Hand-over after the visit to the hobby distributor

They want a ready-built first-person-view racing quadcopter for club pilots, who buy from a web catalogue and bring their own battery, radio and goggles. Expect 2,000 a year. It is a 200 mm craft, measured between opposite motors.

What they ask for:
- No more than 350 g without battery.
- Thrust at least five times the take-off weight, with the pilot's 160 g four-cell pack on board.
- 1,344 W from a full pack at 16.8 V, in bursts of a few seconds.
- The pack has an XT60 plug and its own strap, up to 20 x 2.5 mm. Pilots change it between heats without removing anything else.
- Camera angle set by hand, from level to at least 45° up.
- It travels with its antennas on, without the pack, in a case pocket 300 mm square and 130 mm deep.

Spares must be the ones that clubs already stock:
- 127 mm propellers with a 5 mm bore and hubs 6.5 to 7.5 mm thick
- motors on the M3 cross of 16 and 19 mm
- flight boards with M3 holes on a 30.5 mm square
- 19 mm cameras with M2 side screws
- video antennas with an RP-SMA plug

Flying is outdoors in dry weather, 0 to 35 °C. Crashes are normal: a tumble onto grass from 2 m, often upside down, should not end the day. A pilot with hex keys, a spanner and a soldering iron must be able to change a motor without opening the body.

The catalogue price is to be 249 euros, so it should leave the works for about 110. Pilots compare prices closely here.

The maker is a small hobby firm with assembly benches, printers, a laser and some CNC machines. It buys in castings, mouldings, sheet metal, springs, circuit boards, plating and standard hobby parts as needed.

---

**What the craft has to lift and survive**

With the pack on, I have at most 350 + 160 = 510 g, or 5.0 N. Five times that is 25 N, so each motor owes 6.3 N. The other load case is the tumble. The pieces come to 333 g by their volumes, and I allow 15 g for wires, solder and the parts on the boards. At 348 g bare the craft takes off at 508 g, and from 2 m that is 10 J. If grass and craft give 50 mm between them, the mean force is 200 N.

Opposite shafts 200 mm apart put neighbours at 141.4 mm. The 127 mm propellers then clear each other by 14 mm and cover a square of 268 mm. Everything else, the video antenna included, should stay inside that square, so that the case pocket is set by the propellers alone.

**One flat X, and what it is made of**

Arms can be separate and bolted on, or be one piece with the centre. Bolted arms can be replaced singly, but they bring four joints, more screws and more mass. I cut the whole X from one 4 mm plate, with arms 18 mm wide. The price of this is that a broken arm means stripping the craft.

The tumble decides the sheet. If one motor takes it flat, about 70 mm of free arm sees 200 x 70 / 48 mm³ = 292 MPa, which is beyond phenolic laminate. The main plate is therefore woven carbon laminate, which stands some 500 MPa in bending along its fibres. These run two ways at right angles, and the plate is cut with its nose at 45° to them, so that they lie along all four arms. It weighs 8 g more than a phenolic one and costs several times as much. With 110 euros for everything, the other plates are phenolic laminate. Carbon also conducts, so the controllers lie in sleeves, and tape covers the deck under the plug's joints.

Flight asks little of the arms. At 8.9 N, the most I expect from a motor, they see 8.9 x 70 / 48 = 13 MPa. With a modulus of 50 GPa the tip rises 8.9 x 70³ / (3 x 50,000 x 96) = 0.2 mm and the shaft leans inward by 0.3°. At propeller height that brings the tips 0.1 mm nearer the body. I leave just over 3 mm between the propeller tips and both the side plates and the front standoffs, since blades and arms bend further in a knock.

A 2 mm belly plate under the centre closes the slots for the body's feet and carries the screw heads. All plates are routed from two sheet thicknesses, with no tooling. Inside corners get at least 1 mm radius for the cutter, and tab roots get round reliefs so that no fillet fouls a slot.

**Where the battery goes**

On top, the pack would share its place with camera, radios and canopy. I hang it under the belly. The strap needs a way through, and slots would weaken the middle of the X. Instead the lower circuit board stands on 3 mm spacers, which leaves a tunnel 24.5 x 3 mm. The strap slides straight across the deck and round the 51 mm waist. Two rubber pads, 2.5 mm thick, keep the pack off screw heads 1.65 mm high, and the craft stands on them when it is bare. At full throttle the pack pulls on its strap with 4 x 8.9 x 160 / 508 = 11 N.

**Driving the propellers**

I use direct-drive brushless outrunners with a 22 x 5 mm stator, wound for 2,300 rpm/V. That is 60 / (2π x 2,300) = 4.15 mN m per ampere, so 20 A gives 0.083 N m. I estimate that the propeller asks 0.075 N m for 7 N at 21,000 rpm. That is 165 W at the shaft, against 106 W for an ideal 127 mm disc, which is believable. The estimate at the controller's output limit is 8.9 N for 0.096 N m and 24 A. That is too near the controller's 25 A peak to rest on an estimate, so the current has to be measured on the thrust stand, and the output limit lowered if it comes out higher.

Each rotor runs in two 4 x 9 x 4 ball bearings. The 3.99 mm journal slides into them by hand, so no fitting force goes through the balls. Thrust pulls the shaft up; an E-clip and shim under the lower bearing hold it, and a shoulder in the base holds that bearing. The base and bell cap are turned and milled aluminium. The flux ring is mild steel, because it has to carry the magnets' flux. The shafts are alloy steel, hardened and ground.

The propellers are moulded in polycarbonate, which bends before it breaks. At 27,000 rpm in fast flight, a blade of about 1 g centred 31 mm out pulls 250 N; over 17 mm² near the root that is 15 MPa. Two rotors turn each way, and the nuts are left-handed on the clockwise ones, so that drag tightens every nut.

**Controllers on the arms**

A single board with four controllers would tidy the stack, but one burnt channel would scrap all four. I put a 28 x 12.6 mm controller on each arm, in the propeller's wash. Two 18 AWG wires and a twisted signal pair run to it from the power board, and three phase leads run on to the motor. A 470 µF capacitor in the nose damps the ring when the pack is plugged in.

**A narrow body over wide boards**

Boards on the 30.5 mm pattern are 36 mm wide. The body wants to be narrower: the 15.5 mm plug between two 5 mm posts needs 25.5 mm, so I set the side plates 27 mm apart inside. They straddle the boards with an arch 15.5 mm high, over screw ends at 14 mm. One side plate serves both sides.

The top plate's ears pass through the side plates onto two 30 mm standoffs. At the tail, a bridge plate on two posts clamps the plug through a rubber pad. Four screws from below hold the whole body, and its two leads have loops long enough to lift it 30 mm and unplug it.

The camera hangs on its M2 side screws between nylon spacers, and friction holds the angle. At full throttle, 70 m/s² on 6 g about 10 mm off the pivot asks only 4 mN m. With a friction of 0.2 at 1.8 mm radius on both spacers, 6 N of screw tension holds that. The top plate is forked, with 1 mm free on each side of the camera, so the camera swings from 0 to 52°.

The side plates rise in two horns, to about 52 mm in front and 53 mm behind, over a canopy that peaks at 51.5 mm, so an upside-down landing comes on plate edges. The canopy is polycarbonate with a 1.4 mm wall. Thermoforming needs a cheaper tool, but the lens opening, tail slot and hooked rim would all be trimmed afterwards on 2,000 a year, so I have it moulded. The mould opens 40° forward of upright, which lets the tucked-in chin draw; only the cross pin's holes need side cores.

The video whip points rearward and ends 100 mm behind the centre. The receiver's antennas run up two cable-tie tails, 71 mm long, to suit the 130 mm pocket.

**Putting it together**

Boards go on the deck first, then motors and controllers, then the body, which is built aside. Canopy, whip and propellers come last. A motor comes off with its propeller, four screws from below and three solder joints; the controller's shrink sleeve and the arm's cable tie are cut and renewed.

**Check against the brief**

- 200 mm between opposite motors: met.
- 350 g: 348 g estimated, which leaves almost nothing in hand; to be weighed.
- Five times take-off weight: 28 N / 5.0 N = 5.6 by estimate; to be tested on a thrust stand.
- 1,344 W: 4 x 20 A x 16.8 V by rating, but to be tested. 80 A is over the XT60's continuous 60 A and under its 100 A peak, so it holds for bursts only. The controllers' cooling in the wash is unmeasured, and at 35 °C it is my main doubt.
- Pack, plug and strap: met, with a tunnel of 24.5 x 3 mm for a strap of 20 x 2.5 mm. With the pack centred on its strap I expect the balance a few millimetres rearward, so the pilot slides the pack forward.
- Camera, level to 45°: met, 0 to 52°.
- Case pocket: met, 268 mm square and 118 mm high, against 300 and 130 mm.
- Stocked spares: met for fit, though a flight board of another make may need its link lead rewired. With a 7.5 mm hub the nut still has 4 mm of full thread.
- Motor change without opening the body: met.
- 2 m tumble: not met by estimate if it lands on one motor; to be tested with stronger arms before release, by drops onto one motor and onto the horns. If one motor takes it flat, 200 x 70 / 48 = 292 MPa is within the 500 MPa of the carbon main plate. That is the mean force, though, and a peak above 500 x 48 / 70 = 343 N would still break an arm. If the force grows evenly over the 50 mm, it peaks at 400 N, or 583 MPa, so by this sum the arm breaks. The arms must be made thicker or wider before release. A 5 mm plate would see 400 x 70 / 75 = 373 MPa, but it adds more than the 2 g I have left, so mass must come off elsewhere. The one-piece X and its arms are the weak spots.
- Dry weather, 0 to 35 °C: to be tested with the controllers. Nothing is sealed beyond the bearing shields.
- 110 euros: not costed. The carbon main plate costs several times as much as a phenolic one, which has to be worked out against this sum. Phenolic laminate for the other plates, no tooling for any of them, one side plate for both sides and standard bought parts serve it.

The flux ring also runs near saturation, at about 1.8 T. That keeps the rotor light, but it stays open: the torque it costs has to be worked out from the magnetic field, and if the thrust suffers, the 0.95 mm ring must be thicker.

design.py (build123d, millimetres) builds the pieces and their assembly, and ends with product, the parts list, where each made piece names the folder of its shop programs. Its other words: bodies: what moves as one, the first standing still; joins: how the copies of a body hold; joints: a tree, each at 0 in the pose drawn; holds_by: the pair that keeps a setting, or hand, or load; cables: drawn only; order: each copy with the way it comes from, and how far; show: about six seconds of the product at work; in_place: wound, tied or threaded where it sits; yearly: how many are made in a year; spec: the ratings, loads, sizes and flows of such a product; drives: what moves each axis; tools: tool points with their payload; balances: it walks, flies, swims or balances. Part 1 of 2:

FILE: design.py
"""200 mm FPV racing quadcopter. The nose points to -y, the craft's left is +x; heights named _H count from the deck."""
import functools
import math
from bisect import bisect
from itertools import accumulate

from build123d import *


# ---- Layout
ARM_R = 100
ARMS = (-45, 45, 135, 225)  # front left, rear left, rear right, front right
HANDS = (-1, 1, -1, 1)  # 1 turns anticlockwise, seen from above
PROP_ANGLES = (79, 42, 27, 94)
BELL_ANGLES = (57, 0, 17, 29)
MAIN_T, PLATE_T = 4, 2
HEAD_D, HEAD_T = 5.7, 1.65  # ISO 7380 M3
RUBBER_T = 2.5  # the grip pads keep the battery off the screw heads; without it the craft stands on them
DECK = RUBBER_T + PLATE_T + MAIN_T
M3_HOLE = 3.2
SLOT_W = PLATE_T + 0.2
LEAD_IN = 0.4  # round the side plate's slots, on one face
RELIEF_R = 1  # at the root of each tab, and the least inside radius of a routed plate

# ---- Main and belly plates
ARM_W = 18
MOTOR_PAD = [(-18, ARM_W / 2, 8), (-7, 12.8, 10), (7.5, 12.8, 8), (15.5, 5.5, 6)]  # half of it, about the shaft: x, y, corner radius
WAIST_W, WAIST_L = 51, 36
END_R, NOSE_Y, TAIL_Y = 20, -29.5, 31
CLIP_HOLE = 8
MOTOR_HOLES = [(r * math.cos(math.radians(a)), r * math.sin(math.radians(a))) for r, a in ((8, 45), (9.5, 135), (8, 225), (9.5, 315))]  # the 16 x 19 M3 motor cross
STACK_Y, STACK_PITCH = 6.5, 30.5  # the 30.5 mm M3 flight-stack pattern
STACK_HOLES = [(x * STACK_PITCH / 2, STACK_Y + y * STACK_PITCH / 2) for y in (-1, 1) for x in (1, -1)]
STANDOFFS = [(18.4, -25.2), (-18.4, -25.2)]  # set back, 3 mm clear of the propellers
POSTS = [(10.4, 42.5), (-10.4, 42.5)]
BELLY_EAR_R = 5
GRIP_PAD, GRIP_YS = (24, 18, RUBBER_T), (-19, 29)  # before and behind the strap

# ---- Pod. Outlines are (y, height, corner radius), tabs are (from y, to y)
POD_X = 13.5  # inner face of a side plate
TOP_H = 30
FOOT_TABS = [(-35, -28.5), (34.5, 39.5)]
FOOT_DEPTH = 3.8
EAR_TAB, MID_TAB, BRIDGE_TAB = (-31, -10.5), (-5, 13), (34.5, 38.5)
# Both ends of a side plate are drawn in, 3 mm clear of the propellers' tips, and the front windows stand back with the edge
SIDE_OUTLINE = [(-43, 37, 1.2), (-39, 41.7, 1.5), (-26, 38.3, 12), (-17.3, 40.3, 1.5), (-17.2, 51, 1.2), (-11.3, 52, 1.5), (-6.5, 42.6, 2), (14, 42.6, 25), (26.7, 53.5, 1.2), (32.2, 51, 1.2),
                (30.5, 40.5, 1.5), (43.5, 42.3, 1.2), (48, 39, 0.8), (33.6, 27.6, 8), (33.6, 19.6, 3), (43.5, 13, 3), (43, 0, 0), (31.5, 0, 0), (27, 15.5, 1.5), (-12.5, 15.5, 3), (-16.5, 9.5, 6), (-18, 0, 0),
                (-38, 0, 0), (-47, 7.5, 2), (-48.5, 11.7, 0.8), (-38.3, 13, 1.2), (-32.8, 21.5, 8), (-34.8, 31.2, 1.5)]
SIDE_WINDOWS = [[(-34, 11), (-31, 22), (-28.4, 27.5), (-27.9, 18)], [(-43.5, 8), (-32.5, 10.8), (-33, 2.5)], [(-25.7, 22.3), (-26.5, 28), (-20, 28)], [(-17, 24.5), (-8.5, 27.5), (-5, 17.5)],
                [(-6.5, 28.3), (9, 28.3), (9, 25.5), (2, 25), (-2.5, 20.5)], [(4, 19), (9, 23), (16, 23), (21.5, 18), (12, 19.5)], [(15.5, 26.5), (22.5, 28), (25.5, 18.5)]]
VENT_HOLE = (26, 40.5, 1.5)
CROSS_AT = (27.5, 30)
PIN_HOLE, WASHER = 5.2, (7, 0.5)  # the canopy's pin draws out sideways; ISO 7089 M3
EAR = [(22.3, -31, 5), (22.6, -19.5, 14), (17.5, -10.5, 2)]  # x, y, corner radius
FORK_X, FORK_END, TOP_REAR = 10.5, -9.5, 17.5
TOP_TONGUE = (10, 23.5)  # half width and rear end
WIRE_WINDOW = (-4.2, 12, 5)  # y, width, length
BRIDGE_H, BRIDGE_Y = 9.4, (31.5, 46.5)
BULKHEAD_Y, BULKHEAD_TAB = 40.5, (37, 39.4)  # the tab is given as heights
BULKHEAD_STEM, BULKHEAD_FOOT = 7, (-3.5, 3.5)  # half width of the stem, and its tab in the bridge, which takes the whip's leverage
BULKHEAD_OUTLINE = [(BULKHEAD_STEM, BRIDGE_H + PLATE_T, 0), (BULKHEAD_STEM, 27, 4), (POD_X, 33, 0), (POD_X, BULKHEAD_TAB[1], 0), (9, BULKHEAD_TAB[1], 3), (4, 43.3, 3)]  # half of it: x, height, corner radius
STANDOFF_D = 5.5
POST_D, POST_THREAD, POST_DRILL = 5, 6.5, 8
KNURL_LAND = 1

# ---- Canopy. A row is an arch: foot (y, height), crown (y, height), fullness
CANOPY_HALF, CANOPY_WALL, CANOPY_LEAN = 13.45, 1.4, 1.5
CANOPY_PULL = 40  # the mould opens this far forward of upright
CANOPY_ROWS = [(-22, -2, -37.5, -2, 3), (-22, 6, -42, 6, 3), (-22, 13, -43.8, 15, 3), (-21.5, 18, -43, 24, 3), (-20.5, 21, -39.5, 33, 3), (-18.5, 22.5, -33, 40.5, 3.1), (-15.5, 23, -24.5, 44.8, 3.4),
               (-10.5, 23, -14.5, 46.6, 3.9), (-3, 23, -4, 47.2, 4.3), (6, 23, 6, 47.3, 4.5), (16, 23, 16, 47.2, 4.5), (26, 23, 26, 46.9, 4.5), (35, 23, 35, 46.5, 4.5), (44, 23, 44, 46, 4.5), (54, 23, 54, 45.5, 4.5)]
SPINE = [(-22, 42, 0), (-13, 46.2, 0), (8.5, 50, 200), (24.5, 51.5, 1.5), (35.5, 42, 0)]  # a wedge on the roof, seen from the side: y, height, corner radius
SPINE_HALVES, SPINE_LEAN = (7, 5), 12  # half widths of its foot, front and rear
CANOPY_RIM = [(-50, 0.4), (-27, 0.4), (-27, 2), (-33, 10.5), (-33, 22), (-28.5, 26.5), (-31.2, 30.1), (-31.2, 32.05), (-5, 32.05), (-1, 37.5), (8, 37.5), (13.5, 32.05), (18, 32.05), (25, 25), (32, 25), (39.5, 32)]  # hooks round the top plate
TAIL_PLAN = [(9.6, 39.5, 0), (5.5, 52, 3)]
LENS_WINDOW = (-34.1, 29.2, 34.6, 14.2)  # centre (y, height), then length and width as seen along the pull
BROW, BROW_H = (-33.6, 29.6, 38.8, 18.6), 0.8  # the raised rim round the lens window, widest at the top
CANOPY_BLEND = 0.6  # on the edges of spine and brow
TAIL_SLOT = (47.4, 45.7, 2.6, 7.5)
CANOPY_PIN_HOLE = 5.4

# ---- Motor, 2205
BELL_D, SEAT_D, SEAT_H = 27.8, 11, 17.2
BASE_D, FOOT_D, FOOT_CHAMFER, BASE_H, BASE_FLOOR, BASE_CUP = 27.4, 26.4, 1, 5.6, 3.8, 25.2
VENT_W, VENT_R, VENT_H = 7, 10.6, 4
TUBE_D, TUBE_SHOULDER, TUBE_H, TUBE_BORE = 10.96, 12.4, 12.6, 8
BEARING_BORE, BEARING_D, BEARING_W, INNER_RING_D = 4, 9, 4, 5.6  # ball bearing 684
BEARING_SEAT = BEARING_D - 0.012  # still tight when the base is hot
STATOR_D, STATOR_BORE, STATOR_H, STACK = 22, 11, 6.8, 5
TEETH, TOOTH_W, YOKE_D, SHOE_T, SLOT_GAP, COIL_END = 12, 1.8, 13.4, 0.8, 1.3, 1.5
RING_BORE, RING_H, RING_TOP = 25.9, 6, 13.5
MAGNETS, MAGNET_W, AIR_GAP = 14, 4.2, 0.25  # as long as the stack
MAGNET_TOP = STATOR_H + STACK
COMB_H, COMB_SLOT = 1, MAGNET_W + 0.06  # the teeth at the end of the cap's spigot, which space the magnets
CAP_BAND, CAP_TOP, CAP_TOP_D = 13.9, 15.9, 23.8
CAP_SPIGOT, CAP_FIT, CAP_LEAD_IN, CAP_CEILING, CAP_RECESS, CAP_BORE = MAGNET_TOP - COMB_H, 0.04, 0.3, 14.4, 22.8, 5.5
WINDOWS, WINDOW = 5, [(5.9, 1.6), (11.1, 4.2)]  # half of one: radius, half width
WINDOW_R, SCOOP_DEPTH = 1.3, 0.8  # each window lies in a scoop that runs out through the rim
JOURNAL_D, COLLAR_D, COLLAR_T, SHAFT_FIT = 3.99, 7.5, 0.8, 0.03  # the blackened journal slides through even the tightest 684 bore, so the balls take no fitting force
SHIM_T, CLIP_T, CLIP_D, GROOVE_D, GROOVE_W, SHAFT_END = 0.3, 0.6, 7, 3.2, 0.65, -2  # DIN 6799 3.2
STUD_D, STUD_PLAIN, STUD_RELIEF, STUD_TOP = 5, 21, 1.6, 29.2  # M5 propeller shaft

# ---- Propeller, 5 x 4 x 3. A row: radius, leading edge (y, z), trailing edge (y, z), thickness
BLADES, HUB_D, HUB_T, HUB_BORE, HUB_DRAFT = 3, 13, 7.5, 5.03, 1.5  # the bore is reamed, which takes out the central gate
BLADE_ROWS = [(4.4, 3.9, 5.8, -3.9, 1.9, 2.2), (8, 5.6, 6.2, -5, 1.6, 2.1), (12, 7, 6.5, -5.7, 1.4, 1.9), (17, 7.9, 6.8, -5.7, 1.4, 1.7), (23, 8.4, 7, -5.3, 1.4, 1.6), (30, 8.7, 7.1, -4.9, 1.5, 1.5),
              (37, 8.6, 7, -4.6, 1.9, 1.4), (44, 8, 6.8, -4.3, 2.5, 1.3), (50, 6.9, 6.4, -4, 3.1, 1.2), (55, 5.8, 6.1, -3.7, 3.6, 1.2), (59, 4.8, 5.9, -3.5, 4, 1.1), (61.3, 4, 5.8, -3.2, 4.2, 1.1),
              (62.7, 3, 5.6, -2.5, 4.4, 1.1), (63.4, 1.7, 5.4, -1.3, 4.7, 1)]
BLADE_EDGE, CAMBER, ROOT_R = 0.7, 0.03, 0.8
CORE_PINS, CORE_PIN = 9, (4.5, 1.6, 6)  # radius, diameter and depth of the hub's cored holes
NUT_AF, NUT_D, NUT_HEX, NUT_L, NUT_TIP_R, NUT_BULGE = 9, 10.2, 2.2, 10.2, 2.3, 16
NUT_THREAD, NUT_DRILL = 6.7, 7.9  # the bottoming tap leaves 5.5 of full thread, so hubs from 6 mm up are clamped

# ---- Electrics
PACK_VOLTS, ESC_AMPS, ESC_PEAK_AMPS = 16.8, 20, 25  # a full 4-cell pack
ESC_R, ESC_L, ESC_W, ESC_T = 64.5, 28, 12.6, 1
ESC_BELOW, ESC_ABOVE = 1.1, 2  # room for parts and wires inside the sleeve
SLEEVE_L, SLEEVE_T = 30, 0.25
TAPE = (20, 10, 0.5)
ESC_H = TAPE[2] + SLEEVE_T + ESC_BELOW
ESC_SUPPLY_PAD, ESC_PHASE_PAD, ESC_SIGNAL_PAD = (-11.4, 4), (12, 3.9), (-12.4, 0.7)  # x, and y either side of the middle
BOARD_W, BOARD_T, BOARD_R = 36, 1.6, 2.5
LOW_SPACER, HIGH_SPACER, SPACER_D = 3, 5, 6  # the pilot's strap, up to 20 x 2.5, slides straight across under the power board and wraps the waist
POWER_H = LOW_SPACER
CONTROL_H = POWER_H + BOARD_T + HIGH_SPACER
TONGUE_W, TONGUE_FRONT = 25, 26.2  # the power board's tongues carry the lands clear of the flight controller, where an iron reaches them
FEED_PADS = [(9.3, 24), (9.3, 20)]  # pads are (x, y) from the middle of the stack
SIGNAL_PADS = [(3.6, 19.3), (3.6, 21)]
LINK_SOCKET, LINK_MOUTH, LINK_H = (-14.7, -5.5), -17.5, 1.5  # eight-pole JST SH on each board, open to the right; where its wires leave
CAPACITOR_D, CAPACITOR_L, CAPACITOR_PITCH, CAPACITOR_Y, CAPACITOR_PAD_Y = 10, 16, 5, -20.5, -24  # lies in the nose, under the camera
RECEIVER_SOCKET, VIDEO_SOCKET, SOCKET_H, SOCKET_PITCH = (0, 14.9), (-3, -14.4), 4.25, 1  # upright JST SH, three and two poles
PLUG_W, PLUG_T, PLUG_L, PLUG_PITCH, PLUG_KEY, PLUG_Y = 15.5, 8.1, 16, 7.2, 2.6, 38  # XT60; its back butts on the power board's edge
PLUG_PIN, PLUG_MOUTH, CUP_D, CUP_L = 3.5, 8, 4.4, 4
CUP_SLOT = (CUP_D + 0.1, CUP_L + 1)  # each cup is soldered into a slot of the board, on both faces
PLUG_PAD = (14, 14, 1.5)
CAMERA_AT, CAMERA_TILT, CAMERA_RANGE = (-20, 23.5), 20, (0, 52)
CAMERA_W, CAMERA_L, CAMERA_THREAD = 19, 9, 5  # the 19 mm micro camera size, M2 at its sides
BUSH_D, BUSH_BORE, BUSH_SHANK, BUSH_HOLE = 5, 2.2, (3, 1.8), 2.9  # the camera's spacers; the shank is pressed into the side plate and stays there
LENS_D, LENS_FRONT, LENS_HEAD, LENS_THREAD, LENS_HOLDER = 13.4, 23, 4.5, 12, 12  # M12 lens
VIDEO_TX, VIDEO_TX_Y = (20, 28, 5), 7
RECEIVER, RECEIVER_Y = (12, 20, 3.5), 11
WHIP_H, WHIP_D, WHIP_END, WHIP_CAP, WHIP_DROOP = 38.5, 4.6, 100, (6.3, 14), 3
SMA_D, SMA_AF, SMA_L, SMA_NUT = 6.35, 8, 9.5, 1.6  # RP-SMA, 1/4-36; the barrel leaves the 5.54 of MIL-STD-348 free beyond plate and nut
WHIP_THREAD = 5  # how far the whip's nut has run onto the socket when its contacts seat
TIE_W, TIE_T, TIE_HEAD, TIE_R = 2.5, 1, (5, 4.7, 3.4), 40
TIE_ROOM = (8, 2.1)  # width and height that the wires take under an arm's tie
MAST_Y, MAST_LOOP, MAST_X, MAST_LEAN, MAST_L = 3.8, (28.3, 35.5), 18.2, 6, 71
MAST_SLEEVE = (3.3, 4, 43)  # diameter, and where it starts and ends above the tie's head

UP = (Align.CENTER, Align.CENTER, Align.MIN)


def rounded(points, radius=None):
    """A face inside the points, each corner rounded by its third number or by radius."""
    face = Face(Wire.make_polygon([p[:2] for p in points]))
    for p in points:
        if r := radius or p[2]:
            face = face.fillet_2d(r, [face.vertices().sort_by_distance((p[0], p[1], 0))[0]])
    return face if face.normal_at().Z > 0 else -face


def both_sides(half):
    """An outline from its half at +x."""
    return half + [(-p[0], *p[1:]) for p in half[::-1]]


def slot(tab):
    """Between centres and width of the round-ended slot that takes a tab, with 0.15 of play at each end."""
    return tab[1] - tab[0] - 0.6, SLOT_W


def middle(span):
    return (span[0] + span[1]) / 2


def turned(profile):
    """A half section (radius, z), ready to be revolved about z."""
    return Plane.XZ * rounded([(*p, 0) for p in profile])


# ---------------------------------------------------------------- Plates


def make_main_plate():
    arm = [(0, ARM_W / 2, 0)] + [(ARM_R + x, y, r) for x, y, r in MOTOR_PAD]
    with BuildPart() as plate:
        with BuildSketch() as outline:
            with PolarLocations(0, len(ARMS), ARMS[0]):
                add(rounded(arm + [(x, -y, r) for x, y, r in arm[::-1]]))
            Rectangle(WAIST_W, WAIST_L)
            with Locations((0, (NOSE_Y + TAIL_Y) / 2)):
                SlotCenterToCenter(TAIL_Y - NOSE_Y, 2 * END_R, rotation=90)
            fillet([v for v in outline.vertices() if abs(abs(v.X) - WAIST_W / 2) < 0.01], 6)
            fillet([v for v in outline.vertices() if abs(v.X) < END_R and abs(v.Y) > WAIST_L / 2], 1.2)
            with PolarLocations(ARM_R, len(ARMS), ARMS[0]):
                Circle(CLIP_HOLE / 2, mode=Mode.SUBTRACT)
                with Locations(*MOTOR_HOLES):
                    Circle(M3_HOLE / 2, mode=Mode.SUBTRACT)
            for tab in FOOT_TABS:
                with Locations(*[(side * (POD_X + PLATE_T / 2), middle(tab)) for side in (1, -1)]):
                    SlotCenterToCenter(*slot(tab), rotation=90, mode=Mode.SUBTRACT)
            add(deck_holes(), mode=Mode.SUBTRACT)
        extrude(amount=MAIN_T)
    return plate.part


def deck_holes():
    """What passes through both the main and the belly plate."""
    with BuildSketch(mode=Mode.PRIVATE) as holes:
        with Locations(*STACK_HOLES, *STANDOFFS, *POSTS):
            Circle(M3_HOLE / 2)
    return holes.sketch


def make_belly_plate():
    with BuildPart() as plate:
        with BuildSketch() as outline:
            with Locations((0, (NOSE_Y + TAIL_Y) / 2)):
                SlotCenterToCenter(TAIL_Y - NOSE_Y, 2 * END_R, rotation=90)
            with Locations(*STANDOFFS):
                Circle(BELLY_EAR_R)
            fillet([v for v in outline.vertices() if abs(v.Y - STANDOFFS[0][1]) < BELLY_EAR_R and abs(v.X) < END_R + 0.01], 2)
            add(deck_holes(), mode=Mode.SUBTRACT)
        extrude(amount=PLATE_T)
    return plate.part


def tab_slots():
    """Where the cross plates' tabs pass through a side plate."""
    with BuildSketch(mode=Mode.PRIVATE) as slots:
        for tab, height in ((EAR_TAB, TOP_H), (MID_TAB, TOP_H), (BRIDGE_TAB, BRIDGE_H)):
            with Locations((middle(tab), height + SLOT_W / 2)):  # the tab bears on the lower edge, and holds the plate down on the deck
                SlotCenterToCenter(tab[1] - tab[0] + 0.2, SLOT_W)
        with Locations((BULKHEAD_Y + PLATE_T / 2, middle(BULKHEAD_TAB))):
            SlotCenterToCenter(*slot(BULKHEAD_TAB), rotation=90)
    return slots.sketch


def make_side_plate():
    """Lies flat: x is the craft's y, and y the height above the deck."""
    with BuildPart() as plate:
        with BuildSketch():
            add(rounded(SIDE_OUTLINE))
            for front, rear in FOOT_TABS:
                add(rounded([(front, 1, 0), (front, -FOOT_DEPTH, 0.5), (rear, -FOOT_DEPTH, 0.5), (rear, 1, 0)]))
                with Locations((front - RELIEF_R, 0), (rear + RELIEF_R, 0)):
                    Circle(RELIEF_R, mode=Mode.SUBTRACT)
            for window in SIDE_WINDOWS:
                add(rounded(window, RELIEF_R), mode=Mode.SUBTRACT)
            with Locations((MAST_Y, MAST_LOOP[1] + SLOT_W / 2)):
                SlotCenterToCenter(TIE_W + 0.5, SLOT_W, mode=Mode.SUBTRACT)
            for at, d in ((CAMERA_AT, BUSH_HOLE), (CROSS_AT, PIN_HOLE), (VENT_HOLE[:2], VENT_HOLE[2])):
                with Locations(at):
                    Circle(d / 2, mode=Mode.SUBTRACT)
        extrude(amount=PLATE_T)
        add(tab_slots())
        extrude(amount=PLATE_T, mode=Mode.SUBTRACT)
        chamfer(plate.edges(Select.LAST).group_by(Axis.Z)[-1], LEAD_IN)
    return plate.part


def side_tabs(tab):
    """A tab through each side plate."""
    return rounded(both_sides([(POD_X + PLATE_T, tab[0], 0.3), (POD_X + PLATE_T, tab[1], 0.3)]))


def reliefs(*ys):
    """Round notches in both shoulders, so that a tab's root has no fillet to foul its slot."""
    return [Pos(side * POD_X, y) * Face(Wire.make_circle(RELIEF_R)) for y in ys for side in (1, -1)]


def make_top_plate():
    half = [(FORK_X, FORK_END, 2), (FORK_X, EAR_TAB[0], 0.5), *EAR, (POD_X, EAR_TAB[1], 0), (POD_X, TOP_REAR, 0), (TOP_TONGUE[0], TOP_REAR, 1.5), (*TOP_TONGUE, 2)]
    with BuildPart() as plate:
        with BuildSketch():
            add(rounded(both_sides(half)))
            add(side_tabs(MID_TAB))
            add(reliefs(EAR_TAB[1] + RELIEF_R, MID_TAB[0] - RELIEF_R, MID_TAB[1] + RELIEF_R), mode=Mode.SUBTRACT)
            with Locations(*STANDOFFS):
                Circle(M3_HOLE / 2, mode=Mode.SUBTRACT)
            with Locations(*[(side * (POD_X - SLOT_W / 2), MAST_Y) for side in (1, -1)]):
                SlotCenterToCenter(TIE_W + 0.5, SLOT_W, rotation=90, mode=Mode.SUBTRACT)
            with Locations((0, WIRE_WINDOW[0])):
                RectangleRounded(*WIRE_WINDOW[1:], 2, mode=Mode.SUBTRACT)
        extrude(amount=PLATE_T)
    return plate.part


def make_plug_bridge():
    """Clamps the battery plug, and holds the side plates' rear legs down."""
    with BuildPart() as plate:
        with BuildSketch():
            add(rounded(both_sides([(POD_X, BRIDGE_Y[0], 0.5), (POD_X, BRIDGE_Y[1], 2)])))
            add(side_tabs(BRIDGE_TAB))
            add(reliefs(BRIDGE_TAB[0] - RELIEF_R, BRIDGE_TAB[1] + RELIEF_R), mode=Mode.SUBTRACT)
            with Locations(*POSTS):
                Circle(M3_HOLE / 2, mode=Mode.SUBTRACT)
            with Locations((0, BULKHEAD_Y + PLATE_T / 2)):
                SlotCenterToCenter(*slot(BULKHEAD_FOOT), mode=Mode.SUBTRACT)
        extrude(amount=PLATE_T)
    return plate.part


def make_antenna_plate():
    """Lies flat: y is the height above the deck."""
    with BuildPart() as plate:
        with BuildSketch():
            add(rounded(both_sides(BULKHEAD_OUTLINE)))
            add(side_tabs(BULKHEAD_TAB))
            add(reliefs(BULKHEAD_TAB[0] - RELIEF_R), mode=Mode.SUBTRACT)
            add(rounded(both_sides([(BULKHEAD_FOOT[1], BRIDGE_H + 0.3, 0.5), (BULKHEAD_FOOT[1], BRIDGE_H + PLATE_T + 1, 0)])))
            with Locations(*[(side * (BULKHEAD_FOOT[1] + RELIEF_R), BRIDGE_H + PLATE_T) for side in (1, -1)]):
                Circle(RELIEF_R, mode=Mode.SUBTRACT)
            with Locations((0, WHIP_H)):
                Circle(SMA_D / 2 + 0.075, mode=Mode.SUBTRACT)
        extrude(amount=PLATE_T)
    return plate.part


def pillar(d, length):
    """A round standoff with M3 in both ends; a short one is tapped right through."""
    with BuildPart() as post:
        Cylinder(d / 2, length, align=UP)
        chamfer(post.edges().filter_by(GeomType.CIRCLE), 0.3)
        for d, depth in ((3, min(POST_THREAD, length / 2)), (2.5, min(POST_DRILL, length / 2))):
            with Locations((0, 0, 0), (0, 0, length - depth)):
                Cylinder(d / 2, depth, align=UP, mode=Mode.SUBTRACT)
    return post.part


def make_knurled_standoff():
    return pillar(STANDOFF_D, TOP_H)


def make_canopy_pin():
    """Runs through both side plates and the canopy's lugs."""
    return pillar(POST_D, 2 * (POD_X + PLATE_T))


def make_plug_post():
    return pillar(POST_D, BRIDGE_H)


# ---------------------------------------------------------------- Canopy


def arch(foot, crown, half, fullness, lean):
    """A closed arch across x from its foot to its crown, both (y, z); its sides lean in for draft."""
    base, rise = Vector(0, *foot), Vector(0, *crown) - Vector(0, *foot)
    inward = math.tan(math.radians(lean)) * rise.length
    fine = []
    for k in range(401):
        across, up = math.cos(k * math.pi / 400), math.sin(k * math.pi / 400) ** (2 / fullness) if k < 400 else 0
        fine.append(base + rise * up + Vector((half - inward * up) * math.copysign(abs(across) ** (2 / fullness), across), 0, 0))
    run = [0, *accumulate((b - a).length for a, b in zip(fine, fine[1:]))]
    spots = [(bisect(run, s := run[-1] * k / 18) - 1, s) for k in range(1, 18)]
    points = [fine[0], *(fine[i] + (fine[i + 1] - fine[i]) * ((s - run[i]) / (run[i + 1] - run[i])) for i, s in spots), fine[-1]]
    ways = [(rise * way - Vector(inward, 0, 0)).normalized() * (run[-1] / 18) for way in (1, -1)]
    return Wire([Edge.make_spline(points, ways, parameters=list(range(19)), scale=False), Edge.make_line(points[-1], points[0])])


def canopy_skin(wall):
    """The smooth body, drawn in by the wall."""
    arches = []
    for k, (foot_y, foot_h, y, h, fullness) in enumerate(CANOPY_ROWS):
        before, after = CANOPY_ROWS[max(k - 1, 0)], CANOPY_ROWS[min(k + 1, len(CANOPY_ROWS) - 1)]
        inward = Vector(after[3] - before[3], before[2] - after[2]).normalized() * wall
        arches.append(arch((foot_y, foot_h), (y + inward.X, h + inward.Y), CANOPY_HALF - wall, fullness, CANOPY_LEAN))
    return Solid.make_loft(arches)


def canopy_spine(wall):
    (front, foot, _), (rear, _, _) = SPINE[0], SPINE[-1]
    with BuildPart(mode=Mode.PRIVATE) as spine:
        with BuildSketch(Plane.XY.offset(foot - wall)):
            add(rounded(both_sides([(SPINE_HALVES[0] - wall, front, 0), (SPINE_HALVES[1] - wall, rear, 0)])))
        extrude(amount=max(h for _, h, _ in SPINE) - foot + 1, taper=SPINE_LEAN)
        with BuildSketch(Plane.YZ):
            add(rounded([(y - wall * (y > 0) / 2, h - wall, r) for y, h, r in SPINE]))
        extrude(amount=CANOPY_HALF, both=True, mode=Mode.INTERSECT)
        fillet([edge for edge in spine.edges() if edge.center().Z > foot and abs(edge.center().X) > 1], CANOPY_BLEND)
    return spine.part.solid()


def along_pull(y, h, length, width, depth, draft):
    """A round-ended prism along the mould's pull, from the depth outward; it narrows that way by the draft."""
    pull = Vector(0, -math.sin(math.radians(CANOPY_PULL)), math.cos(math.radians(CANOPY_PULL)))
    more = 2 * depth * math.tan(math.radians(draft))
    with BuildPart(mode=Mode.PRIVATE) as prism:
        with BuildSketch(Plane(Vector(0, y, h) - pull * depth, (1, 0, 0), pull)):
            SlotOverall(max(length, width) + more, min(length, width) + more, rotation=90 * (length > width))
        extrude(amount=depth + 16, taper=draft)
    return prism.part.solid()


def canopy_brow():
    with BuildPart(mode=Mode.PRIVATE) as brow:
        add(canopy_skin(-BROW_H))
        add(along_pull(*BROW, 12, CANOPY_LEAN), mode=Mode.INTERSECT)
        fillet(brow.faces().sort_by(SortBy.AREA)[-1].edges(), CANOPY_BLEND)
    return brow.part.solid()


@functools.cache
def canopy_body(wall=0):
    """The canopy's outer body with its spine and brow, or, with a wall, the room inside."""
    with BuildPart(mode=Mode.PRIVATE) as body:
        add(canopy_skin(wall))
        add(canopy_spine(wall))
        if not wall:
            fillet([edge for edge in body.edges(Select.NEW) if edge.center().Y > 0], CANOPY_BLEND)  # the spine's nose runs out by itself
            add(canopy_brow())
            fillet(body.edges(Select.NEW), CANOPY_BLEND)
    return body.part.solid()


def canopy_trim(reach=150):
    """All that lies under the rim and behind the tail."""
    (front, low), (rear, _) = CANOPY_RIM[0], CANOPY_RIM[-1]
    under = [(-reach, low), *CANOPY_RIM[1:], (rear, -reach), (-reach, -reach)]
    behind = [(reach, rear, 0), *TAIL_PLAN, *[(-x, y, r) for x, y, r in TAIL_PLAN[::-1]], (-reach, rear, 0), (-reach, reach, 0), (reach, reach, 0)]
    return [Solid.extrude(Plane.YZ.offset(-reach) * rounded([(*p, 0) for p in under]), (2 * reach, 0, 0)), Solid.extrude(Pos(0, 0, -reach) * rounded(behind), (0, 0, 2 * reach))]


def canopy_windows():
    """The lens opening and the tail's slot."""
    return [along_pull(*LENS_WINDOW, 9, -CANOPY_LEAN), along_pull(*TAIL_SLOT, 4, -CANOPY_LEAN)]


def make_canopy():
    cuts = [*canopy_trim(), canopy_body(CANOPY_WALL), *canopy_windows()]
    with BuildPart() as canopy:
        add(canopy_body())
        for cut in cuts:
            add(cut, mode=Mode.SUBTRACT)
        with Locations((0, *CROSS_AT)):
            Cylinder(CANOPY_PIN_HOLE / 2, 4 * CANOPY_HALF, rotation=(0, 90, 0), mode=Mode.SUBTRACT)
    return canopy.part


# ---------------------------------------------------------------- Motor


def make_motor_base():
    upper = TUBE_H - BEARING_W
    with BuildPart() as base:
        revolve(turned([(BEARING_SEAT / 2 + 0.2, 0), (FOOT_D / 2 - FOOT_CHAMFER, 0), (FOOT_D / 2, FOOT_CHAMFER), (FOOT_D / 2, VENT_H), (BASE_D / 2, VENT_H), (BASE_D / 2, BASE_H),
                        (BASE_CUP / 2, BASE_H), (BASE_CUP / 2, BASE_FLOOR), (TUBE_SHOULDER / 2, BASE_FLOOR), (TUBE_SHOULDER / 2, STATOR_H), (TUBE_D / 2, STATOR_H),
                        (TUBE_D / 2, TUBE_H - 0.3), (TUBE_D / 2 - 0.3, TUBE_H), (BEARING_SEAT / 2 + 0.2, TUBE_H), (BEARING_SEAT / 2, TUBE_H - 0.2), (BEARING_SEAT / 2, upper),
                        (TUBE_BORE / 2, upper), (TUBE_BORE / 2, BEARING_W), (BEARING_SEAT / 2, BEARING_W), (BEARING_SEAT / 2, 0.2)]), Axis.Z)
        with BuildSketch():  # four vents; the leads leave by the one that looks along the arm
            with PolarLocations(VENT_R + VENT_W / 2, 4):
                SlotCenterToCenter(VENT_W, VENT_W)
        extrude(amount=VENT_H, mode=Mode.SUBTRACT)
        with Locations(*MOTOR_HOLES):
            Cylinder(1.5, BASE_FLOOR, align=UP, mode=Mode.SUBTRACT)
    return base.part


def make_stator():
    with BuildPart() as stator:
        with BuildSketch(Plane.XY.offset(STATOR_H)):
            Circle(STATOR_D / 2)
            Circle(STATOR_D / 2 - SHOE_T, mode=Mode.SUBTRACT)
            with PolarLocations(STATOR_D / 2, TEETH, 180 / TEETH):
                Rectangle(3 * SHOE_T, SLOT_GAP, mode=Mode.SUBTRACT)
            with PolarLocations(STATOR_D / 4, TEETH):
                Rectangle(STATOR_D / 2 - SHOE_T, TOOTH_W)
            Circle(YOKE_D / 2)
            Circle(STATOR_BORE / 2, mode=Mode.SUBTRACT)
        extrude(amount=STACK)
    return stator.part


def make_winding():
    """Twelve coils, and the ring of crossing wires that links them underneath."""
    inner, outer = YOKE_D / 2 + 0.2, STATOR_D / 2 - SHOE_T - 0.4
    with BuildPart() as winding:
        for k in range(TEETH):
            for r in (inner, outer):
                with BuildSketch(Plane.YZ.rotated((0, 0, k * 360 / TEETH)).offset(r)):
                    with Locations((0, STATOR_H + STACK / 2)):
                        RectangleRounded(2 * r * math.tan(math.pi / TEETH) - 0.3, STACK + 2 * COIL_END, 1.5)
            loft()
        with BuildSketch(Plane.XY.offset(STATOR_H)):
            with PolarLocations(STATOR_D / 4, TEETH):
                Rectangle(STATOR_D / 2, TOOTH_W)
        extrude(amount=STACK, mode=Mode.SUBTRACT)
        with BuildSketch(Plane.XY.offset(STATOR_H - COIL_END - 0.3)):
            Circle(outer - 0.6)
            Circle(inner + 0.5, mode=Mode.SUBTRACT)
        extrude(amount=0.8)
    return winding.part


def make_flux_ring():
    with BuildPart() as ring:
        revolve(turned([(RING_BORE / 2, RING_H), (BELL_D / 2 - 0.2, RING_H), (BELL_D / 2, RING_H + 0.2), (BELL_D / 2, RING_TOP - 0.2), (BELL_D / 2 - 0.2, RING_TOP),
                        (RING_BORE / 2 + 0.2, RING_TOP), (RING_BORE / 2, RING_TOP - 0.2)]), Axis.Z)
    return ring.part


def make_magnet():
    with BuildPart() as magnet:
        with BuildSketch(Plane.XY.offset(STATOR_H)):
            Circle(RING_BORE / 2 - 0.02)
            Circle(STATOR_D / 2 + AIR_GAP, mode=Mode.SUBTRACT)
            Rectangle(BELL_D, MAGNET_W, align=(Align.MIN, Align.CENTER), mode=Mode.INTERSECT)
        extrude(amount=STACK)
    return magnet.part


def cap_window():
    return rounded(WINDOW + [(x, -y) for x, y in WINDOW[::-1]], WINDOW_R)


def cap_scoop():
    """A window's sides, carried on past the rim."""
    (x0, y0), (x1, y1) = WINDOW
    half = [(x0, y0, WINDOW_R), (BELL_D / 2 + 1, y0 + (y1 - y0) * (BELL_D / 2 + 1 - x0) / (x1 - x0), WINDOW_R)]
    return rounded(half + [(x, -y, r) for x, y, r in half[::-1]])


def make_bell_cap():
    bore, spigot = CAP_BORE / 2, (RING_BORE + CAP_FIT) / 2
    with BuildPart() as cap:
        revolve(turned([(bore, CAP_CEILING + CAP_LEAD_IN), (bore + CAP_LEAD_IN, CAP_CEILING), (CAP_RECESS / 2, CAP_CEILING), (CAP_RECESS / 2, CAP_SPIGOT), (spigot - CAP_LEAD_IN, CAP_SPIGOT),
                        (spigot, CAP_SPIGOT + CAP_LEAD_IN), (spigot, RING_TOP), (BELL_D / 2, RING_TOP), (BELL_D / 2, CAP_BAND), (CAP_TOP_D / 2, CAP_TOP), (SEAT_D / 2, CAP_TOP),
                        (SEAT_D / 2, SEAT_H), (bore, SEAT_H)]), Axis.Z)
        with BuildSketch(Plane.XY.offset(CAP_SPIGOT)):  # a slot for the end of each magnet
            with PolarLocations(RING_BORE / 2, MAGNETS):
                Rectangle(COMB_SLOT, COMB_SLOT)
        extrude(amount=COMB_H, mode=Mode.SUBTRACT)
        for shape, floor in ((cap_window(), CAP_CEILING), (cap_scoop(), CAP_TOP - SCOOP_DEPTH)):
            with BuildSketch(Plane.XY.offset(floor)):
                with PolarLocations(0, WINDOWS):
                    add(shape)
            extrude(amount=SEAT_H - floor, mode=Mode.SUBTRACT)
    return cap.part


def make_motor_shaft():
    """One shape for both hands: the M5 thread is right-handed on anticlockwise rotors, left-handed on the others."""
    journal, seat, stud, groove = JOURNAL_D / 2, (CAP_BORE + SHAFT_FIT) / 2, STUD_D / 2, -SHIM_T - GROOVE_W
    with BuildPart() as shaft:
        revolve(turned([(0, SHAFT_END), (journal - 0.3, SHAFT_END), (journal, SHAFT_END + 0.3), (journal, groove), (GROOVE_D / 2, groove), (GROOVE_D / 2, -SHIM_T), (journal, -SHIM_T),
                        (journal, TUBE_H), (INNER_RING_D / 2, TUBE_H), (INNER_RING_D / 2, CAP_CEILING - COLLAR_T), (COLLAR_D / 2, CAP_CEILING - COLLAR_T), (COLLAR_D / 2, CAP_CEILING),
                        (seat, CAP_CEILING), (seat, SEAT_H - 0.5), (stud, SEAT_H - 0.2), (stud, STUD_PLAIN), (stud - 0.55, STUD_PLAIN), (stud - 0.55, STUD_PLAIN + STUD_RELIEF),
                        (stud, STUD_PLAIN + STUD_RELIEF), (stud, STUD_TOP - 0.5), (stud - 0.5, STUD_TOP), (0, STUD_TOP)]), Axis.Z)
    return shaft.part


def ring(bore, d, length):
    with BuildPart() as part:
        Cylinder(d / 2, length, align=UP)
        Cylinder(bore / 2, length, align=UP, mode=Mode.SUBTRACT)
    return part.part


def make_bearing_inner_ring():
    return ring(BEARING_BORE, INNER_RING_D, BEARING_W)


def make_bearing_outer_ring():
    """With its two shields, which stand back from the faces."""
    gap, rim, out = INNER_RING_D / 2 + 0.1, BEARING_D / 2 - 0.7, BEARING_D / 2
    with BuildPart() as outer:
        revolve(turned([(gap, 0.3), (rim, 0.3), (rim, 0), (out, 0), (out, BEARING_W), (rim, BEARING_W), (rim, BEARING_W - 0.3), (gap, BEARING_W - 0.3)]), Axis.Z)
    return outer.part


def make_shim():
    return ring(BEARING_BORE + 0.05, INNER_RING_D + 0.4, SHIM_T)


def make_e_clip():
    with BuildPart() as clip:
        with BuildSketch():
            Circle(CLIP_D / 2)
            Circle(GROOVE_D / 2, mode=Mode.SUBTRACT)
            Polygon((0, -1.2), (CLIP_D / 2, -1.6), (CLIP_D / 2, 1.6), (0, 1.2), align=None, mode=Mode.SUBTRACT)
        extrude(amount=CLIP_T)
    return clip.part


# ---------------------------------------------------------------- Propeller and nut


def camber_point(row, s):
    """The point of a blade's mean line at share s of the chord from the leading edge."""
    r, lead_y, lead_z, trail_y, trail_z, _ = row
    return Vector(r, lead_y + (trail_y - lead_y) * s, lead_z + (trail_z - lead_z) * s + 4 * CAMBER * (lead_y - trail_y) * s * (1 - s))


def blade_section(row):
    shares = [k / 6 for k in range(7)]
    halves = [Vector(0, 0, BLADE_EDGE + (row[5] - BLADE_EDGE) * math.sin(math.pi * s ** 0.75)) / 2 for s in shares]
    upper = [camber_point(row, s) + half for s, half in zip(shares, halves)]
    lower = [camber_point(row, s) - half for s, half in zip(shares, halves)][::-1]
    return Wire([Edge.make_spline(upper, parameters=shares), Edge.make_line(upper[-1], lower[0]), Edge.make_spline(lower, parameters=shares), Edge.make_line(lower[-1], upper[0])])


@functools.cache
def make_propeller_ccw():
    slope = math.tan(math.radians(HUB_DRAFT))
    end = HUB_D / 2 - HUB_T / 2 * slope
    blade = Solid.make_loft([blade_section(row) for row in BLADE_ROWS])
    with BuildPart() as propeller:
        revolve(turned([(HUB_BORE / 2, 0), (end, 0), (HUB_D / 2, HUB_T / 2), (end, HUB_T), (HUB_BORE / 2, HUB_T)]), Axis.Z)
        with PolarLocations(0, BLADES):
            add(blade)
        fillet([edge for edge in propeller.edges().filter_by(GeomType.BSPLINE) if all(math.hypot(v.X, v.Y) < HUB_D / 2 + 0.05 for v in edge.vertices())], ROOT_R)
        with PolarLocations(CORE_PIN[0], CORE_PINS, 180 / CORE_PINS):
            Cone(CORE_PIN[1] / 2, CORE_PIN[1] / 2 - CORE_PIN[2] * slope, CORE_PIN[2], align=UP, mode=Mode.SUBTRACT)
    return propeller.part


def make_propeller_cw():
    return mirror(make_propeller_ccw(), Plane.XZ)


def nut_dome():
    """The dome's outline (radius, z): its foot, where the flank meets the tip's radius, and the tip."""
    return (NUT_AF / 2 - 0.1, NUT_HEX + 0.6), (NUT_TIP_R * math.sin(math.radians(55)), NUT_L - NUT_TIP_R * (1 - math.cos(math.radians(55)))), (0, NUT_L)


def make_propeller_nut():
    foot, shoulder, tip = nut_dome()
    with BuildPart() as nut:
        with BuildSketch(Plane.XZ):
            with BuildLine():
                Polyline(tip, (0, 0), (NUT_D / 2, 0), (NUT_D / 2, NUT_HEX), foot)
                RadiusArc(foot, shoulder, -NUT_BULGE)
                RadiusArc(shoulder, tip, -NUT_TIP_R)
            make_face()
        revolve(axis=Axis.Z)
        with BuildSketch():
            RegularPolygon(NUT_AF / 2, 6, major_radius=False)
        extrude(amount=NUT_L, mode=Mode.INTERSECT)
        Cylinder(STUD_D / 2, NUT_THREAD, align=UP, mode=Mode.SUBTRACT)
        Cylinder(2.1, NUT_DRILL, align=UP, mode=Mode.SUBTRACT)
    return nut.part


# ---------------------------------------------------------------- Boards and pads


def make_esc_board():
    """x runs along the arm, toward the motor."""
    with BuildPart() as board:
        with BuildSketch():
            RectangleRounded(ESC_L, ESC_W, 1)
        extrude(amount=ESC_T)
    return board.part


def stack_outline():
    with BuildSketch(mode=Mode.PRIVATE) as outline:
        RectangleRounded(BOARD_W, BOARD_W, BOARD_R)
        with GridLocations(STACK_PITCH, STACK_PITCH, 2, 2):
            Circle(M3_HOLE / 2, mode=Mode.SUBTRACT)
    return outline.sketch


def make_power_board():
    rear = PLUG_Y - STACK_Y
    with BuildPart() as board:
        with BuildSketch() as outline:
            add(stack_outline())
            with Locations((0, middle((-TONGUE_FRONT, rear)))):
                Rectangle(TONGUE_W, TONGUE_FRONT + rear)
            fillet([v for v in outline.vertices() if abs(abs(v.X) - TONGUE_W / 2) < 0.01], 1)
            with Locations((PLUG_PITCH / 2, rear), (-PLUG_PITCH / 2, rear)):
                RectangleRounded(CUP_SLOT[0], 2 * CUP_SLOT[1], 1, mode=Mode.SUBTRACT)
        extrude(amount=BOARD_T)
    return board.part


def make_flight_controller():
    with BuildPart() as board:
        add(stack_outline())
        extrude(amount=BOARD_T)
    return board.part


def pad(length, width, thickness):
    with BuildPart() as part:
        with BuildSketch():
            RectangleRounded(length, width, 2)
        extrude(amount=thickness)
    return part.part


def make_foam_tape():
    return pad(*TAPE)


def make_plug_pad():
    """Under the bridge: squeezed by 0.2, it presses the plug on the deck with some 170 N, and covers its solder joints."""
    return pad(*PLUG_PAD)


def make_grip_pad():
    return pad(*GRIP_PAD)


# ---------------------------------------------------------------- Bought parts


def button_screw(length):
    with BuildPart() as screw:
        with BuildSketch(Plane.XZ):
            with BuildLine():
                Polyline((1.15, HEAD_T), (0, HEAD_T), (0, -length), (1.15, -length), (1.5, 0.35 - length), (1.5, 0), (HEAD_D / 2, 0), (HEAD_D / 2, 0.25))
                RadiusArc((HEAD_D / 2, 0.25), (1.15, HEAD_T), -3)
            make_face()
        revolve(axis=Axis.Z)
        with BuildSketch(Plane.XY.offset(HEAD_T)):
            RegularPolygon(1, 6, major_radius=False)
        extrude(amount=-1.1, mode=Mode.SUBTRACT)
    return screw.part


def make_camera_screw():
    with BuildPart() as screw:
        revolve(turned([(0, -10), (0.75, -10), (1, -9.75), (1, 0), (1.9, 0), (1.9, 1.8), (1.7, 2), (0, 2)]), Axis.Z)
        with BuildSketch(Plane.XY.offset(2)):
            RegularPolygon(0.75, 6, major_radius=False)
        extrude(amount=-1.1, mode=Mode.SUBTRACT)
    return screw.part


def hex_nut(d, af, height):
    with BuildPart() as nut:
        with BuildSketch():
            RegularPolygon(af / 2, 6, major_radius=False)
            Circle(d / 2, mode=Mode.SUBTRACT)
        extrude(amount=height)
    return nut.part


def make_esc_sleeve():
    """Shrunk onto the board's long edges; it shares the board's origin."""
    edge = ESC_W / 2 - 0.08
    inside = both_sides([(edge - 0.5, -ESC_BELOW), (edge, 0), (edge, ESC_T), (edge - 0.7, ESC_T + ESC_ABOVE)])
    with BuildPart() as sleeve:
        with BuildSketch(Plane.YZ):
            add(rounded(inside, 0.3))
            offset(amount=SLEEVE_T)
            add(rounded(inside, 0.3), mode=Mode.SUBTRACT)
        extrude(amount=SLEEVE_L / 2, both=True)
    return sleeve.part


def make_arm_tie():
    """Round the arm and its wires, the head underneath; z = 0 is the deck."""
    inside = both_sides([(ARM_W / 2, -MAIN_T, 0), (ARM_W / 2, 0, 0), (TIE_ROOM[0] / 2 + 0.5, TIE_ROOM[1], 6)])
    with BuildPart() as tie:
        with BuildSketch(Plane.YZ):
            add(rounded(inside))
            offset(amount=TIE_T)
            add(rounded(inside), mode=Mode.SUBTRACT)
        extrude(amount=TIE_W / 2, both=True)
        with BuildSketch(Plane.XY.offset(-MAIN_T)):
            RectangleRounded(TIE_HEAD[1], TIE_HEAD[0], 1)
        extrude(amount=-TIE_HEAD[2])
    return tie.part


MAST_FOOT = (MAST_X, 0, MAST_LOOP[1] + TIE_HEAD[2])
MAST = Pos(MAST_FOOT) * Rot(0, MAST_LEAN, 0)


def make_mast_tie():
    """A cable tie round the left side plate, its tail left standing; z = 0 is the deck."""
    (low, high), outer = MAST_LOOP, POD_X + PLATE_T
    inside = [(POD_X, low, 0), (outer, low, 0), (MAST_X - TIE_T / 2, low + 3, 3), (MAST_X - TIE_T / 2, high, 0), (POD_X, high, 0)]
    with BuildPart() as tie:
        with BuildSketch(Plane.XZ):
            add(rounded(inside))
            offset(amount=TIE_T)
            add(rounded(inside), mode=Mode.SUBTRACT)
        extrude(amount=TIE_W / 2, both=True)
        with BuildSketch(Plane.XY.offset(high)):
            with Locations((MAST_X, 0)):
                RectangleRounded(*TIE_HEAD[:2], 1)
        extrude(amount=TIE_HEAD[2])
        with BuildSketch(Plane(MAST) * Rot(0, 90, 0)):
            add(rounded([(1, TIE_W / 2, 0), (3 - MAST_L, TIE_W / 2, 0), (-MAST_L, 0.6, 0.4), (-MAST_L, -0.6, 0.4), (3 - MAST_L, -TIE_W / 2, 0), (1, -TIE_W / 2, 0)]))
        extrude(amount=TIE_T / 2, both=True)
    return tie.part

def make_mast_sleeve():
    return ring(math.hypot(TIE_W, TIE_T) - 0.2, MAST_SLEEVE[0], MAST_SLEEVE[2] - MAST_SLEEVE[1])


def make_battery_plug():
    """The XT60 male's housing; its mouth looks along +y. The square side, at -x, is plus; the chamfered side, at +x, is minus."""
    w, t = PLUG_W / 2, PLUG_T / 2
    outline = rounded([(-w, -t), (-w, t), (w - PLUG_KEY, t), (w, t - PLUG_KEY), (w, PLUG_KEY - t), (w - PLUG_KEY, -t)], 0.5)
    with BuildPart() as plug:
        with BuildSketch(Plane.XZ):
            add(outline)
            with GridLocations(PLUG_PITCH, 0, 2, 1):
                Circle(PLUG_PIN / 2, mode=Mode.SUBTRACT)
        extrude(amount=-PLUG_L)
        with BuildSketch(Plane.XZ.offset(-PLUG_L)):
            add(outline)
            offset(amount=-0.8, kind=Kind.INTERSECTION)
        extrude(amount=PLUG_MOUTH, mode=Mode.SUBTRACT)
    return plug.part


def make_plug_contact():
    """One pole of the XT60: the pin along +z, its solder cup below z = 0."""
    pin, cup, tip = PLUG_PIN / 2, CUP_D / 2, PLUG_L - 1
    with BuildPart() as contact:
        revolve(turned([(0, -1), (cup - 0.5, -1), (cup - 0.5, -CUP_L), (cup, -CUP_L), (cup, 0), (pin, 0), (pin, tip - 0.6), (pin - 0.6, tip), (0, tip)]), Axis.Z)
    return contact.part


def make_capacitor():
    """The can, from its rubber bung along +z."""
    r = CAPACITOR_D / 2
    with BuildPart() as can:
        revolve(turned([(0, 0), (r - 0.5, 0), (r, 0.5), (r, 1.6), (r - 0.4, 2.2), (r, 2.8), (r, CAPACITOR_L - 0.5), (r - 0.5, CAPACITOR_L), (0, CAPACITOR_L)]), Axis.Z)
    return can.part


def make_camera_spacer():
    """Its shoulder bears on z = 0; the shank points along +z."""
    with BuildPart() as spacer:
        Cylinder(BUSH_SHANK[0] / 2, BUSH_SHANK[1], align=UP)
        chamfer(spacer.edges().sort_by(Axis.Z)[-1], 0.2)
        with BuildSketch():
            Circle(BUSH_D / 2)
        extrude(amount=CAMERA_W / 2 - POD_X)
        Hole(BUSH_BORE / 2)
    return spacer.part


def make_camera():
    """The case about its pivot; it looks along +z."""
    with BuildPart() as camera:
        Box(CAMERA_W, CAMERA_W, CAMERA_L)
        fillet(camera.edges().filter_by(Axis.Z), 2)
        Cylinder(LENS_D / 2 + 0.5, LENS_HOLDER, align=UP)
        with Locations((0, 0, CAMERA_L / 2)):
            Cylinder(LENS_THREAD / 2, LENS_HOLDER, align=UP, mode=Mode.SUBTRACT)
        with Locations(*[(side * (CAMERA_W - CAMERA_THREAD) / 2, 0) for side in (1, -1)]):
            Cylinder(1, CAMERA_THREAD, rotation=(0, 90, 0), mode=Mode.SUBTRACT)
    return camera.part


def make_camera_lens():
    r, neck, head = LENS_D / 2, LENS_THREAD / 2, LENS_FRONT - LENS_HEAD
    with BuildPart() as lens:
        revolve(turned([(0, CAMERA_L / 2), (neck, CAMERA_L / 2), (neck, LENS_HOLDER), (r + 0.3, LENS_HOLDER), (r + 0.3, LENS_HOLDER + 2), (neck, LENS_HOLDER + 2), (neck, head), (r, head),
                        (r, LENS_FRONT - 0.6), (r - 0.6, LENS_FRONT), (r - 1.8, LENS_FRONT), (r - 2.4, LENS_FRONT - 0.7), (0, LENS_FRONT - 0.7)]), Axis.Z)
        with Locations((0, 0, LENS_FRONT - 8)):
            Sphere(8, arc_size1=62)  # the front glass
    return lens.part


def module(size):
    with BuildPart() as case:
        Box(*size, align=UP)
        fillet(case.edges(), 0.8)
    return case.part


def make_video_transmitter():
    return module(VIDEO_TX)


def make_receiver():
    return module(RECEIVER)


def make_antenna_socket():
    """Its flange bears on z = 0, and the thread runs along +z."""
    with BuildPart() as socket:
        with BuildSketch():
            RegularPolygon(SMA_AF / 2, 6, major_radius=False)
        extrude(amount=-2)
        Cylinder(SMA_D / 2, SMA_L, align=UP)
        with Locations((0, 0, -6)):
            Cylinder(1.6, 4, align=UP)
    return socket.part


WHIP_Y = BULKHEAD_Y + SMA_L - WHIP_THREAD


def make_whip_plug():
    with BuildPart() as plug:
        with BuildSketch():
            RegularPolygon(SMA_AF / 2, 6, major_radius=False)
        extrude(amount=4.5)
        Cylinder(SMA_AF / 2 - 0.3, 6.5, align=UP)
        Cylinder(SMA_D / 2, WHIP_THREAD, align=UP, mode=Mode.SUBTRACT)
    return plug.part


def make_whip():
    """The sleeved dipole with its end cap, from the back of its plug."""
    length, (cap_d, cap_l) = WHIP_END - WHIP_Y - 6.5, WHIP_CAP
    with BuildPart() as whip:
        with Locations(Pos(0, 0, -1) * Rot(WHIP_DROOP, 0, 0)):
            Cylinder(WHIP_D / 2, length, align=UP)
            with Locations((0, 0, length + 1 - cap_l)):
                Cylinder(cap_d / 2, cap_l, align=UP)
        fillet(whip.edges().filter_by(GeomType.CIRCLE).sort_by(Axis.Z)[-1], 2)
        split(bisect_by=Plane.XY)
    return whip.part


# ---------------------------------------------------------------- Places

ON_DECK = Pos(0, 0, DECK)
FLIP = Rot(180, 0, 0)
ARM = [ON_DECK * Rot(0, 0, a) for a in ARMS]
MOTOR = [arm * Pos(ARM_R, 0, 0) for arm in ARM]
BELL = [motor * Rot(0, 0, turn - a) for motor, turn, a in zip(MOTOR, BELL_ANGLES, ARMS)]
PROP = [motor * Pos(0, 0, SEAT_H) * Rot(0, 0, turn - a) for motor, turn, a in zip(MOTOR, PROP_ANGLES, ARMS)]
ESC = [arm * Pos(ESC_R, 0, ESC_H) for arm in ARM]
BEARING_HS = (0, TUBE_H - BEARING_W)
CAMERA = ON_DECK * Pos(0, *CAMERA_AT) * Rot(90 - CAMERA_TILT, 0, 0)
SIDES = (1, -1)
MASTS = [ON_DECK * Pos(0, MAST_Y, 0) * Rot(0, 0, turn) for turn in (0, 180)]
REARWARD = Rot(-90, 0, 0)
VIDEO_TX_H = TOP_H + PLATE_T + TAPE[2]
RECEIVER_H = TOP_H - TAPE[2] - RECEIVER[2]
CAPACITOR = ON_DECK * Pos(0, CAPACITOR_Y, TAPE[2] + CAPACITOR_D / 2 - 0.15) * Rot(90, 0, 0)  # bedded in its tape


def outward(side, x, at):
    """On the pod's side at (y, height), with z pointing out."""
    return ON_DECK * Pos(side * x, *at) * Rot(0, 90 * side, 0)


def of_hand(places, hand):
    return [place for place, h in zip(places, HANDS) if h == hand]


if __name__ == "__main__":
    side_plate, standoff, post, base, stator, winding = make_side_plate(), make_knurled_standoff(), make_plug_post(), make_motor_base(), make_stator(), make_winding()
    outer_ring, inner_ring, shaft, cap, flux_ring, magnet = make_bearing_outer_ring(), make_bearing_inner_ring(), make_motor_shaft(), make_bell_cap(), make_flux_ring(), make_magnet()
    shim, clip, propeller_ccw, propeller_cw, nut = make_shim(), make_e_clip(), make_propeller_ccw(), make_propeller_cw(), make_propeller_nut()
    esc, esc_sleeve, tape, arm_tie, mast_tie, mast_sleeve = make_esc_board(), make_esc_sleeve(), make_foam_tape(), make_arm_tie(), make_mast_tie(), make_mast_sleeve()
    screw_6, screw_8, screw_10, screw_20, camera_screw, stack_nut = button_screw(6), button_screw(8), button_screw(10), button_screw(20), make_camera_screw(), hex_nut(3, 5.5, 2.4)
    low_spacer, high_spacer, camera_spacer = ring(M3_HOLE, SPACER_D, LOW_SPACER), ring(M3_HOLE, SPACER_D, HIGH_SPACER), make_camera_spacer()
    grip_pad, pin_washer, contact = make_grip_pad(), ring(M3_HOLE, *WASHER), make_plug_contact()
    assembly = Compound(children=[
        Pos(0, 0, DECK - MAIN_T) * make_main_plate(),  # Main plate-1
        Pos(0, 0, RUBBER_T) * make_belly_plate(),  # Belly plate-1
        *[Pos(0, y, 0) * grip_pad for y in GRIP_YS],  # Grip pad
        *[Plane((x, 0, DECK), (0, 1, 0), (1, 0, 0)).location * side_plate for x in (POD_X, -POD_X - PLATE_T)],  # Side plate
        ON_DECK * Pos(0, 0, TOP_H) * make_top_plate(),  # Top plate-1
        ON_DECK * Pos(0, 0, BRIDGE_H) * make_plug_bridge(),  # Plug bridge-1
        ON_DECK * Pos(0, BULKHEAD_Y + PLATE_T, 0) * Rot(90, 0, 0) * make_antenna_plate(),  # Antenna plate-1
        ON_DECK * make_canopy(),  # Canopy-1
        *[ON_DECK * Pos(at) * standoff for at in STANDOFFS],  # Knurled standoff
        *[ON_DECK * Pos(at) * post for at in POSTS],  # Plug post
        outward(1, -POD_X - PLATE_T, CROSS_AT) * make_canopy_pin(),  # Canopy pin-1
        *[outward(side, POD_X + PLATE_T, CROSS_AT) * pin_washer for side in SIDES],  # Pin washer
        *[ON_DECK * Pos(*at, TOP_H + PLATE_T) * screw_6 for at in STANDOFFS],  # Pod screw
        *[ON_DECK * Pos(*at, BRIDGE_H + PLATE_T) * screw_6 for at in POSTS],  # Pod screw
        *[outward(side, POD_X + PLATE_T + WASHER[1], CROSS_AT) * screw_6 for side in SIDES],  # Pod screw
        *[Pos(*at, RUBBER_T) * FLIP * screw_10 for at in STANDOFFS + POSTS],  # Deck screw
        *[Pos(*at, RUBBER_T) * FLIP * screw_20 for at in STACK_HOLES],  # Stack screw
        *[ON_DECK * Pos(at) * low_spacer for at in STACK_HOLES],  # Low spacer
        ON_DECK * Pos(0, STACK_Y, POWER_H) * make_power_board(),  # Power board-1
        *[ON_DECK * Pos(*at, POWER_H + BOARD_T) * high_spacer for at in STACK_HOLES],  # High spacer
        ON_DECK * Pos(0, STACK_Y, CONTROL_H) * make_flight_controller(),  # Flight controller-1
        *[ON_DECK * Pos(*at, CONTROL_H + BOARD_T) * stack_nut for at in STACK_HOLES],  # Stack nut
        ON_DECK * Pos(0, middle(BRIDGE_Y), BRIDGE_H - PLUG_PAD[2]) * make_plug_pad(),  # Plug pad-1
        ON_DECK * Pos(0, PLUG_Y, PLUG_T / 2) * make_battery_plug(),  # Battery plug-1
        *[ON_DECK * Pos(side * PLUG_PITCH / 2, PLUG_Y, PLUG_T / 2) * REARWARD * contact for side in SIDES],  # Plug contact
        CAPACITOR * make_capacitor(),  # Capacitor-1
        *[motor * base for motor in MOTOR],  # Motor base
        *[motor * Pos(*at, -MAIN_T) * FLIP * screw_8 for motor in MOTOR for at in MOTOR_HOLES],  # Motor screw
        *[motor * stator for motor in MOTOR],  # Stator
        *[motor * winding for motor in MOTOR],  # Stator winding
        *[motor * Pos(0, 0, h) * outer_ring for motor in MOTOR for h in BEARING_HS],  # Bearing outer ring
        *[motor * Pos(0, 0, h) * inner_ring for motor in MOTOR for h in BEARING_HS],  # Bearing inner ring
        *[bell * shaft for bell in of_hand(BELL, -1)],  # Left-hand shaft
        *[bell * shaft for bell in of_hand(BELL, 1)],  # Right-hand shaft
        *[bell * cap for bell in BELL],  # Bell cap
        *[bell * flux_ring for bell in BELL],  # Flux ring
        *[bell * Rot(0, 0, k * 360 / MAGNETS) * magnet for bell in BELL for k in range(0, MAGNETS, 2)],  # North magnet
        *[bell * Rot(0, 0, k * 360 / MAGNETS) * magnet for bell in BELL for k in range(1, MAGNETS, 2)],  # South magnet
        *[motor * Pos(0, 0, -SHIM_T) * shim for motor in MOTOR],  # Shim
        *[motor * Pos(0, 0, -SHIM_T - CLIP_T) * clip for motor in MOTOR],  # E-clip
        *[place * propeller_cw for place in of_hand(PROP, -1)],  # Propeller CW
        *[place * propeller_ccw for place in of_hand(PROP, 1)],  # Propeller CCW
        *[place * Pos(0, 0, HUB_T) * nut for place in of_hand(PROP, -1)],  # Left-hand nut
        *[place * Pos(0, 0, HUB_T) * nut for place in of_hand(PROP, 1)],  # Right-hand nut
        *[arm * Pos(ESC_R, 0, 0) * tape for arm in ARM],  # Foam tape
        ON_DECK * Pos(0, RECEIVER_Y, TOP_H + PLATE_T) * Rot(0, 0, 90) * tape,  # Foam tape-5
        ON_DECK * Pos(0, RECEIVER_Y, TOP_H - TAPE[2]) * Rot(0, 0, 90) * tape,  # Foam tape-6
